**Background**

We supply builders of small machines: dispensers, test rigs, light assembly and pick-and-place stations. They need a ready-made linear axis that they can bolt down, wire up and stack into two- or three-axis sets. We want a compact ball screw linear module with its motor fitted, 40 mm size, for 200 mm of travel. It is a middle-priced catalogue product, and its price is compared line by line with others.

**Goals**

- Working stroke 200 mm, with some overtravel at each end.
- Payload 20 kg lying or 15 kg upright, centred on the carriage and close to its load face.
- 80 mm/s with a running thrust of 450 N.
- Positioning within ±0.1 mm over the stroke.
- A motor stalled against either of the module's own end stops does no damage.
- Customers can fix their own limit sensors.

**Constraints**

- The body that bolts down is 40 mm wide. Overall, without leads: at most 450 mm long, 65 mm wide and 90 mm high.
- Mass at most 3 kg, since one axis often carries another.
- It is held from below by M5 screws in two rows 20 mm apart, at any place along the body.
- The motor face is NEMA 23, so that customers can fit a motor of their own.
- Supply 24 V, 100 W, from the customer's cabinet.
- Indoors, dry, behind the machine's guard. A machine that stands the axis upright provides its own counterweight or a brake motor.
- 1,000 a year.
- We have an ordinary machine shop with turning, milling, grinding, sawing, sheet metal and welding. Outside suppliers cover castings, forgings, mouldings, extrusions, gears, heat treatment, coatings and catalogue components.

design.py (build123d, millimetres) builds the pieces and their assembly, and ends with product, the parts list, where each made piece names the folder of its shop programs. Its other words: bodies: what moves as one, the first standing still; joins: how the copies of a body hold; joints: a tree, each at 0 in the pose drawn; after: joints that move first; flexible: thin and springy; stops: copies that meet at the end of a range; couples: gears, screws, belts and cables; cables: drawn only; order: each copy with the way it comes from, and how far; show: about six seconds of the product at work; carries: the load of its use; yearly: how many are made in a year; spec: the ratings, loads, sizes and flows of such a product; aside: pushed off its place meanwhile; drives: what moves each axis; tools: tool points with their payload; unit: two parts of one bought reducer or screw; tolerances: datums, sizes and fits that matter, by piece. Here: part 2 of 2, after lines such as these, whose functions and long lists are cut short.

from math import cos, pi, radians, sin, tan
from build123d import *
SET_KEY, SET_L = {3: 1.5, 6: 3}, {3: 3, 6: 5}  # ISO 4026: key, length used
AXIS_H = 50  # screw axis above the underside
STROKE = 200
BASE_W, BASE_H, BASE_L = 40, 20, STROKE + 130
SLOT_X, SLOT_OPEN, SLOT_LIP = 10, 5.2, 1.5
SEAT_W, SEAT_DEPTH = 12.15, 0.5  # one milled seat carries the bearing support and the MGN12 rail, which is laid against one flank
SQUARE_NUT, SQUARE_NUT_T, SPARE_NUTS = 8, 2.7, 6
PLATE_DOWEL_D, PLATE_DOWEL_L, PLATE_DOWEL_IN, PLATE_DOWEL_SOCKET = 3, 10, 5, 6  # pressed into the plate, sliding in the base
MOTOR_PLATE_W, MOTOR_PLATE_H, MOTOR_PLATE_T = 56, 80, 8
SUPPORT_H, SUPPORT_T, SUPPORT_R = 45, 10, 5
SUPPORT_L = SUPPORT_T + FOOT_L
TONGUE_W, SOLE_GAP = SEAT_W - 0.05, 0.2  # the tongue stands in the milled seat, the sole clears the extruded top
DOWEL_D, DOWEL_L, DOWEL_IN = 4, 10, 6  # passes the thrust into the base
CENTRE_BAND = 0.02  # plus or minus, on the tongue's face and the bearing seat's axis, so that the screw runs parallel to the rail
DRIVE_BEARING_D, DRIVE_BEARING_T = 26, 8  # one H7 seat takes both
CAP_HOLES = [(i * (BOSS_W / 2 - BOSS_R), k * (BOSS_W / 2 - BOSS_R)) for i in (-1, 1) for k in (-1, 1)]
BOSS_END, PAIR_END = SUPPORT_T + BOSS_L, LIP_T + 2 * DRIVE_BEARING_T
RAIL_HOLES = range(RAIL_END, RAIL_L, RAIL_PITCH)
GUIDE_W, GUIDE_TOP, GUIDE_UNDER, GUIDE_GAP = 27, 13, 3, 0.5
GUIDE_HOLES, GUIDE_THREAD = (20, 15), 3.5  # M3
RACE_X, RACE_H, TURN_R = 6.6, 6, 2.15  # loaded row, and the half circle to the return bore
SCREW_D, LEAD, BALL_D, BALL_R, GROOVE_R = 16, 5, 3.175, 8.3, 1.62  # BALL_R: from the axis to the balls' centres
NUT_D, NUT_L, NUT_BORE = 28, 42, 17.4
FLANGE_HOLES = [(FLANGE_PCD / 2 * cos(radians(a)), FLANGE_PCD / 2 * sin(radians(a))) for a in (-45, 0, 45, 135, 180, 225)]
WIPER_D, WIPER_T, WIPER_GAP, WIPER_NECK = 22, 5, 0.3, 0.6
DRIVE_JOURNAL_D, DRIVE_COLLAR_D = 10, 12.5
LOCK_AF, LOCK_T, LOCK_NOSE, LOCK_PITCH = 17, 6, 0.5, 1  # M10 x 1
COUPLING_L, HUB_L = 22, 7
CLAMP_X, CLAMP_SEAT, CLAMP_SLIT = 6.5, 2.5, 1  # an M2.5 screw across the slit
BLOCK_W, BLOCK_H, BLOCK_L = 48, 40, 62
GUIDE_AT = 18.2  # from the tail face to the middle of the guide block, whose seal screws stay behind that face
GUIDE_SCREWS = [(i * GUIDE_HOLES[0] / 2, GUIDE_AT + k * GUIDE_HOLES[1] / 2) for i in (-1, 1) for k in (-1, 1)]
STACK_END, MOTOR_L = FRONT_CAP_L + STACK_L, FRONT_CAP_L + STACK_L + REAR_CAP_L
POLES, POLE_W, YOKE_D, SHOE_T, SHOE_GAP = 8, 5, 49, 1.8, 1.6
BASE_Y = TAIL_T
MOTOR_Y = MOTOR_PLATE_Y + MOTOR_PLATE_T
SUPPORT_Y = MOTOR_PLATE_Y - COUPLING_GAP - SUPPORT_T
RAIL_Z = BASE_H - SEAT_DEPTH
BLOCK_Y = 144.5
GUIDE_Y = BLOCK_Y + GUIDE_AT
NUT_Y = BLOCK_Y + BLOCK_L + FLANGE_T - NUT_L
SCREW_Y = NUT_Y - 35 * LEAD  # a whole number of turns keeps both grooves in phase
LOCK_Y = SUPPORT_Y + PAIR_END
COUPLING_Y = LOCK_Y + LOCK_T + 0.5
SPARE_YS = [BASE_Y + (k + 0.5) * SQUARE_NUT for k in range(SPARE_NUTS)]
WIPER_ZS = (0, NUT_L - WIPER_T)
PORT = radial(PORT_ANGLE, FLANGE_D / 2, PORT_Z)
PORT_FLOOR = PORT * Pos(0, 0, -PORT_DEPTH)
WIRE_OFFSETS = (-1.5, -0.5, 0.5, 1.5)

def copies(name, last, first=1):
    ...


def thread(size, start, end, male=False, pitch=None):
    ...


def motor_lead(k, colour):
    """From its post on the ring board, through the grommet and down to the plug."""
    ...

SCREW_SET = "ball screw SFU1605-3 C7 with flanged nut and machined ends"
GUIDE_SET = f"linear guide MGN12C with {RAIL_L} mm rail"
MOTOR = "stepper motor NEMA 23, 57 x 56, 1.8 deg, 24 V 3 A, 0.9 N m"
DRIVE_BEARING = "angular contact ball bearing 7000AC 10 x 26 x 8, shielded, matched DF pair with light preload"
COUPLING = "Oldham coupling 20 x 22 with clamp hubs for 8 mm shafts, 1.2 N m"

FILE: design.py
NUT_PARTS = ["Ball nut-1", *copies("Deflector", 3), *copies("Nut ball circuit", 3), *copies("Wiper", 2), *copies("Wiper screw", 2), "Grease screw-1"]
GUIDE_PARTS = ["Guide block-1", *copies("Guide end cap", 2), *copies("Guide seal", 2), *copies("Seal screw", 4),
               *copies("Guide ball circuit", 2), *copies("Ball retainer", 2)]
ROTOR_PARTS = ["Motor shaft-1", *copies("Motor rotor", 2), "Rotor magnet-1", *copies("Motor bearing inner", 2)]
STATOR_PARTS = ["Motor front cap-1", "Motor stator-1", "Motor rear cap-1", *copies("Coil former", POLES), *copies("Motor coil", POLES),
                "Motor board-1", "Motor grommet-1", *copies("Tie screw", 4), *copies("Motor bearing outer", 2), "Wave washer-1"]
COUPLING_PARTS = [*copies("Coupling hub", 2), "Coupling disc-1"]
TO_TAIL, TO_MOTOR, UP, DOWN = [0, -1, 0], [0, 1, 0], [0, 0, 1], [0, 0, -1]
TAIL_STOP = BASE_Y - BLOCK_Y
DRIVE_STOP = SUPPORT_Y - (NUT_Y + NUT_L + 5)  # the M5 heads on the nut's flange meet the support
HOME = (TAIL_STOP + DRIVE_STOP + STROKE) / 2
SPARES = [f"spare nut {k + 1}" for k in range(SPARE_NUTS)]
SLOT_ROW = ["Tail plate-1", *copies("Slot nut", SPARE_NUTS), "Motor plate-1"]
SLOT_ROOM = BASE_L - SPARE_NUTS * SQUARE_NUT
TONGUE_FACE = [TONGUE_W / 4, -SEAT_DEPTH, SUPPORT_L / 2]
LOAD_POINT = [0, BLOCK_Y + BLOCK_L / 2, AXIS_H + BLOCK_H / 2]
PAYLOAD_KG, LIFT_KG = 20, 15  # lying, upright; close to the load face, for the one guide block bears 13.7 N m of pitch
RUNNING_TORQUE, HOLDING_TORQUE, EFFICIENCY = 400, 900, 0.9  # N mm
RATED_THRUST, STALL_THRUST = (round(2 * pi * torque * EFFICIENCY / LEAD) for torque in (RUNNING_TORQUE, HOLDING_TORQUE))

product = {
    "name": "40 mm ball screw linear module, 200 mm stroke",
    "yearly": 1000,
    "pieces": {
        "Base": {"folder": "base", "material": "aluminium 6063-T6", "finish": "aluminium"},
        "Tail plate": {"folder": "tail_plate", "material": "aluminium 6061-T6", "finish": "black anodised"},
        "Motor plate": {"folder": "motor_plate", "material": "aluminium 6061-T6", "finish": "black anodised"},
        "Bearing support": {"folder": "bearing_support", "material": "aluminium 6061-T6", "finish": "black anodised"},
        "Nut block": {"folder": "nut_block", "material": "aluminium 6061-T6", "finish": "black anodised"},
        "Bearing cap": {"folder": "bearing_cap", "material": "aluminium 6061-T6", "finish": "black anodised"},
        "Lock nut": {"folder": "lock_nut", "material": "free-cutting steel 11SMnPb30", "finish": "blackened steel",
                     "threads": [thread(DRIVE_JOURNAL_D, [0, 0, 0], [0, 0, LOCK_T], pitch=LOCK_PITCH)]},

        "Coupling hub": {"bought": COUPLING, "material": "aluminium 7075-T6", "finish": "aluminium", "grams": 5,
                         "threads": [thread(2.5, [CLAMP_X, -CLAMP_SLIT / 2, HUB_L / 2], [CLAMP_X, -7, HUB_L / 2])]},
        "Coupling disc": {"bought": COUPLING, "material": "acetal (POM)", "finish": "black plastic", "grams": 2.3},

        "Ball screw": {"bought": SCREW_SET, "material": "hardened shaft steel", "finish": "polished steel", "grams": 400,
                       "threads": [thread(DRIVE_JOURNAL_D, [0, 0, COUPLING_Y - SCREW_Y], [0, 0, LOCK_Y - SCREW_Y - 1.5], True, LOCK_PITCH)]},
        "Ball nut": {"bought": SCREW_SET, "material": "case-hardening steel 16MnCr5", "finish": "steel", "grams": 160,
                     "threads": [thread(6, list(PORT.position), list(PORT_FLOOR.position)),
                                 *[thread(3, [0, -NUT_D / 2, z + WIPER_T / 2], [0, -WIPER_D / 2, z + WIPER_T / 2]) for z in WIPER_ZS]]},
        "Deflector": {"bought": SCREW_SET, "material": "acetal (POM)", "finish": "orange plastic", "grams": 0.7},
        "Nut ball circuit": {"bought": SCREW_SET, "material": "bearing steel 100Cr6", "finish": "polished steel", "grams": 2.2},
        "Wiper": {"bought": SCREW_SET, "material": "acetal (POM)", "finish": "white plastic", "grams": 1.2},
        "Wiper screw": {"bought": SCREW_SET, "material": "bolt steel 23MnB4", "finish": "blackened steel", "grams": 0.1,
                        "threads": [thread(3, [0, 0, 0], [0, 0, -SET_L[3]], male=True)]},
        "Grease screw": {"bought": SCREW_SET, "material": "bolt steel 23MnB4", "finish": "blackened steel", "grams": 0.9,
                         "threads": [thread(6, [0, 0, 0], [0, 0, -SET_L[6]], male=True)]},

        "Rail": {"bought": GUIDE_SET, "material": "bearing steel 100Cr6", "finish": "polished steel", "grams": 182},
        "Guide block": {"bought": GUIDE_SET, "material": "bearing steel 100Cr6", "finish": "polished steel", "grams": 29,
                        "threads": [thread(3, [x, GUIDE_TOP, z - GUIDE_AT], [x, GUIDE_TOP - GUIDE_THREAD, z - GUIDE_AT]) for x, z in GUIDE_SCREWS]},
        "Guide end cap": {"bought": GUIDE_SET, "material": "acetal (POM)", "finish": "#3f8f68 plastic", "grams": 1.2},
        "Guide seal": {"bought": GUIDE_SET, "material": "rubber NBR", "finish": "#9c1c24 rubber", "grams": 0.3},
        "Seal screw": {"bought": GUIDE_SET, "material": "stainless steel 304", "finish": "stainless steel", "grams": 0.3},
        "Guide ball circuit": {"bought": GUIDE_SET, "material": "bearing steel 100Cr6", "finish": "polished steel", "grams": 1.2},
        "Ball retainer": {"bought": GUIDE_SET, "material": "stainless spring steel 301", "finish": "stainless steel", "grams": 0.02},

        "Motor front cap": {"bought": MOTOR, "material": "aluminium A380", "finish": "aluminium", "grams": 55},
        "Motor stator": {"bought": MOTOR, "material": "electrical steel M400-50A", "finish": "dark grey paint", "grams": 310},  # insulated 0.5 laminations drawn as one stack
        "Motor rear cap": {"bought": MOTOR, "material": "aluminium A380", "finish": "aluminium", "grams": 42},
        "Coil former": {"bought": MOTOR, "material": "PA6", "finish": "white plastic", "grams": 0.6},
        "Motor coil": {"bought": MOTOR, "material": "copper", "finish": "copper", "grams": 10},
        "Motor board": {"bought": MOTOR, "material": "FR4", "finish": "green plastic", "grams": 2},
        "Motor grommet": {"bought": MOTOR, "material": "rubber NBR", "finish": "black rubber", "grams": 0.3},
        "Tie screw": {"bought": MOTOR, "material": "bolt steel 23MnB4", "finish": "zinc steel", "grams": 3},
        "Motor shaft": {"bought": MOTOR, "material": "stainless steel 303", "finish": "stainless steel", "grams": 29},
        "Motor rotor": {"bought": MOTOR, "material": "electrical steel M400-50A", "finish": "steel", "grams": 66},  # insulated 0.5 laminations drawn as one stack
        "Rotor magnet": {"bought": MOTOR, "material": "sintered steel", "finish": "nickel", "grams": 11},
        "Motor bearing inner": {"bought": MOTOR, "material": "bearing steel 100Cr6", "finish": "steel", "grams": 4},
        "Motor bearing outer": {"bought": MOTOR, "material": "bearing steel 100Cr6", "finish": "steel", "grams": 8},
        "Wave washer": {"bought": MOTOR, "material": "spring steel", "finish": "blackened steel", "grams": 0.3},
        "Motor plug": {"bought": "keyed plug Molex Micro-Fit 43645-0400, 24 V 5 A", "material": "PA6", "finish": "black plastic", "grams": 0.8},

        "Drive bearing inner": {"bought": DRIVE_BEARING, "material": "bearing steel 100Cr6", "finish": "steel", "grams": 6},
        "Drive bearing outer": {"bought": DRIVE_BEARING, "material": "bearing steel 100Cr6", "finish": "steel", "grams": 13},
        "Tail bearing inner": {"bought": "BEARING 698"},
        "Tail bearing outer": {"bought": "BEARING 698"},
        "Circlip": {"bought": "circlip DIN 471 8 x 0.8", "material": "spring steel", "finish": "blackened steel", "grams": 0.2, "flexible": True},
        "Dowel": {"bought": f"ISO2338 {DOWEL_D}x{DOWEL_L}"},
        "Plate dowel": {"bought": f"ISO2338 {PLATE_DOWEL_D}x{PLATE_DOWEL_L}"},
        "Bearing cap screw": {"bought": "ISO4762 M3x12", "finish": "blackened steel"},
        "Plate screw": {"bought": "ISO4762 M4x12", "finish": "blackened steel"},
        "Motor screw": {"bought": "ISO4762 M4x12", "finish": "zinc steel"},
        "Rail screw": {"bought": "ISO4762 M3x8", "finish": "blackened steel"},
        "Block screw": {"bought": "ISO4762 M3x35", "finish": "blackened steel"},
        "Flange screw": {"bought": "ISO4762 M5x20", "finish": "blackened steel"},
        "Support screw": {"bought": "ISO4762 M4x12", "finish": "blackened steel"},
        "Slot nut": {"bought": "DIN 562 M5 square nut", "material": "mild steel S235", "finish": "zinc steel", "grams": 1,
                     "threads": [thread(5, [0, 0, 0], [0, 0, SQUARE_NUT_T])]},
        "Coupling screw": {"bought": "ISO4762 M2.5x8", "finish": "blackened steel"},
        "Lock screw": {"bought": "brass-tipped set screw M3 x 3", "material": "bolt steel 23MnB4", "finish": "blackened steel", "grams": 0.1,
                       "threads": [thread(3, [0, 0, 0], [0, 0, -SET_L[3]], male=True)]},
    },
    # The support's bearing seat is bored in the set-up that finishes the tongue's face, which holds the centre height.
    "tolerances": {
        "Bearing support": {"general": "ISO 2768-mK", "datums": [TONGUE_FACE, [0, DOWEL_IN / 2, SUPPORT_L / 2], [TONGUE_W / 2, -SEAT_DEPTH / 2, SUPPORT_L / 2]],
                            "features": [{"at": [0, AXIS_H - BASE_H, BOSS_END / 2], "d": DRIVE_BEARING_D, "size": "H7", "position": 2 * CENTRE_BAND, "ra": 0.8},
                                         {"at": TONGUE_FACE, "place": CENTRE_BAND}]},
    },
    "bodies": {
        "frame": ["Base-1"],
        "carriage": ["Nut block-1", *NUT_PARTS, *GUIDE_PARTS, *copies("Block screw", 4), *copies("Flange screw", len(FLANGE_HOLES))],
        "spindle": ["Ball screw-1", "Lock nut-1", "Lock screw-1", "Circlip-1", "Tail bearing inner-1", *copies("Drive bearing inner", 2),
                    *COUPLING_PARTS, *copies("Coupling screw", 2), *ROTOR_PARTS],
        **{spare: [copy] for spare, copy in zip(SPARES, SLOT_ROW[1:])},
    },
    # Each screw that the maker fits has medium threadlocker, which isn't listed as a join
    "joins": [["Dowel-1", "Bearing support-1", "press"],
              *[[dowel, "Tail plate-1", "press"] for dowel in copies("Plate dowel", 2)],
              *[[dowel, "Motor plate-1", "press"] for dowel in copies("Plate dowel", 4, 3)],
              ["Coupling hub-1", "Ball screw-1", "clamp"], ["Coupling hub-2", "Motor shaft-1", "clamp"]],
    "joints": [
        {"name": "travel", "type": "slide", "on": "frame", "moves": "carriage", "at": [0, GUIDE_Y, RAIL_Z + RACE_H], "axis": TO_MOTOR, "range": [TAIL_STOP, DRIVE_STOP]},
        {"name": "screw", "type": "hinge", "on": "frame", "moves": "spindle", "at": [0, SUPPORT_Y + SUPPORT_T / 2, AXIS_H], "axis": TO_MOTOR},
        # No axis: the spare nuts are pushed along the side slot by hand, captive between the two plates.
        *[{"name": spare, "type": "slide", "on": "frame", "moves": spare, "at": [SLOT_LIP - BASE_W / 2, y, BASE_H / 2], "axis": TO_MOTOR,
           "range": [0, SLOT_ROOM], "after": {ahead: SLOT_ROOM for ahead in SPARES[:k:-1]}} for k, (spare, y) in enumerate(zip(SPARES, SPARE_YS))],
    ],
    "stops": [
        {"joint": "travel", "at": TAIL_STOP, "between": ["Nut block-1", "Tail plate-1"]},
        {"joint": "travel", "at": DRIVE_STOP, "between": ["Flange screw-1", "Bearing support-1"]},
        *[{"joint": spare, "at": 0, "between": [SLOT_ROW[k + 1], SLOT_ROW[k]]} for k, spare in enumerate(SPARES)],
        *[{"joint": spare, "at": SLOT_ROOM, "between": [SLOT_ROW[k + 1], SLOT_ROW[k + 2]]} for k, spare in enumerate(SPARES)],
    ],
    "couples": [{"follows": "screw", "drive": "travel", "ratio": -360 / LEAD, "between": ["Ball screw-1", "Ball nut-1"], "unit": True}],
    # The screw doesn't lock itself: an upright axis is held by the motor's current, and runs down without it,
    # so a machine that stands it upright gives it a counterweight or a brake motor on the same NEMA 23 face.
    "drives": [{"joint": "travel", "by": ["Motor stator-1", "Motor rotor-1"], "rated": RATED_THRUST, "peak": STALL_THRUST, "speed": 80, "brake": False}],
    "tools": [{"on": "Nut block-1", "at": LOAD_POINT, "payload_kg": PAYLOAD_KG}],
    # Supply: one rail, 24 V 4.2 A, from a 100 W supply in the user's cabinet; the cabinet's stop button cuts it ahead of the driver.
    # Motor: a two-phase microstep driver in that cabinet, set to 3 A rms (4.2 A peak), through the keyed plug and four 22 AWG leads to the ring board:
    # phase A on brown and orange, phase B on red and yellow. The module has no brake, encoder, sensor or fan.
    "cables": [motor_lead(k, colour) for k, colour in zip(WIRE_OFFSETS, ("brown", "orange", "red", "yellow"))],
    # The support and both plates are dowelled to the base. Block and flange screws get their torque last,
    # when the screw lies in the bearings at both ends and holds the nut on its line
    "order": [
        {"put": ["Base-1"]},
        *[{"put": [spare], "from": TO_TAIL, "travel": 60} for spare in reversed(copies("Slot nut", SPARE_NUTS))],
        {"put": ["Rail-1", *GUIDE_PARTS], "from": UP, "travel": 20},
        {"put": copies("Rail screw", 7), "from": UP, "travel": 25, "aside": {part: [0, 60, 0] for part in GUIDE_PARTS}},
        {"put": copies("Rail screw", len(RAIL_HOLES), 8), "from": UP, "travel": 25},
        {"group": "support", "steps": [{"put": ["Bearing support-1"]}, {"put": ["Dowel-1"], "from": DOWN, "travel": 15}]},
        {"put": ["@support"], "from": UP, "travel": 20},
        {"put": copies("Support screw", 2), "from": DOWN, "travel": 35},
        {"group": "screw and carriage", "steps": [
            {"put": ["Ball screw-1", *NUT_PARTS]},
            {"put": ["Nut block-1"], "from": TO_TAIL, "travel": 215},
            {"put": copies("Flange screw", len(FLANGE_HOLES)), "from": TO_MOTOR, "travel": 130}]},
        {"put": ["@screw and carriage"], "path": [[0, -35, 0], [0, 0, 50]], "aside": {part: [0, -15, 0] for part in GUIDE_PARTS}},
        {"put": copies("Block screw", 4), "from": UP, "travel": 45},
        *[{"put": [f"Drive bearing inner-{k}", f"Drive bearing outer-{k}"], "from": TO_MOTOR, "travel": 50} for k in (1, 2)],
        {"put": ["Lock nut-1"], "from": TO_MOTOR, "travel": 45},
        {"put": ["Lock screw-1"], "from": UP, "travel": 20},
        {"put": ["Bearing cap-1"], "from": TO_MOTOR, "travel": 35},
        {"put": copies("Bearing cap screw", len(CAP_HOLES)), "from": TO_MOTOR, "travel": 40},
        {"group": "tail end", "steps": [{"put": ["Tail plate-1"]}, {"put": copies("Plate dowel", 2), "from": TO_MOTOR, "travel": 15}]},
        {"put": ["@tail end"], "from": TO_TAIL, "travel": 20},
        {"put": copies("Plate screw", 2), "from": TO_TAIL, "travel": 25},
        {"put": ["Tail bearing inner-1", "Tail bearing outer-1"], "from": TO_TAIL, "travel": 15},
        {"put": ["Circlip-1"], "from": TO_TAIL, "travel": 10},
        {"put": COUPLING_PARTS, "from": TO_MOTOR, "travel": 35},
        {"group": "motor end", "steps": [{"put": ["Motor plate-1"]}, {"put": copies("Plate dowel", 4, 3), "from": TO_TAIL, "travel": 15}]},
        {"put": ["@motor end"], "from": TO_MOTOR, "travel": 20},
        {"put": copies("Plate screw", 4, 3), "from": TO_MOTOR, "travel": 25},
        {"put": [*STATOR_PARTS, *ROTOR_PARTS], "from": TO_MOTOR, "travel": 30},
        {"put": copies("Motor screw", 4), "from": TO_MOTOR, "travel": 70},
        {"put": ["Coupling screw-1"], "from": UP, "travel": 30},
        {"put": ["Coupling screw-2"], "from": [1, 0, 0], "travel": 30},
        {"put": ["Motor plug-1"], "from": UP, "travel": 20},  # it comes crimped to the motor's leads
    ],
    "show": [{"move": {"travel": to}, "seconds": seconds, "steady": True} for to, seconds in ((HOME, 1), (HOME - STROKE / 2, 1.5), (HOME - STROKE, 1.5), (0, 2))],
    "carries": [{"on": ["Nut block-1"], "newtons": round(PAYLOAD_KG * 9.81)}],
    "spec": {
        "grams": 2400,
        "size": [None, MOTOR_Y + MOTOR_L, MOTOR_PLATE_H],
        "volts": 24,
        "work": [{"drive": "travel", "by": "motor", "out": "travel", "travel": STROKE, "newtons": round(LIFT_KG * 9.81), "rated": RATED_THRUST}],
        "mates": [["Motor plate-1", "NEMA 23"]],
        "loads": [{"joint": "travel", "newtons": STALL_THRUST}],
    },
}
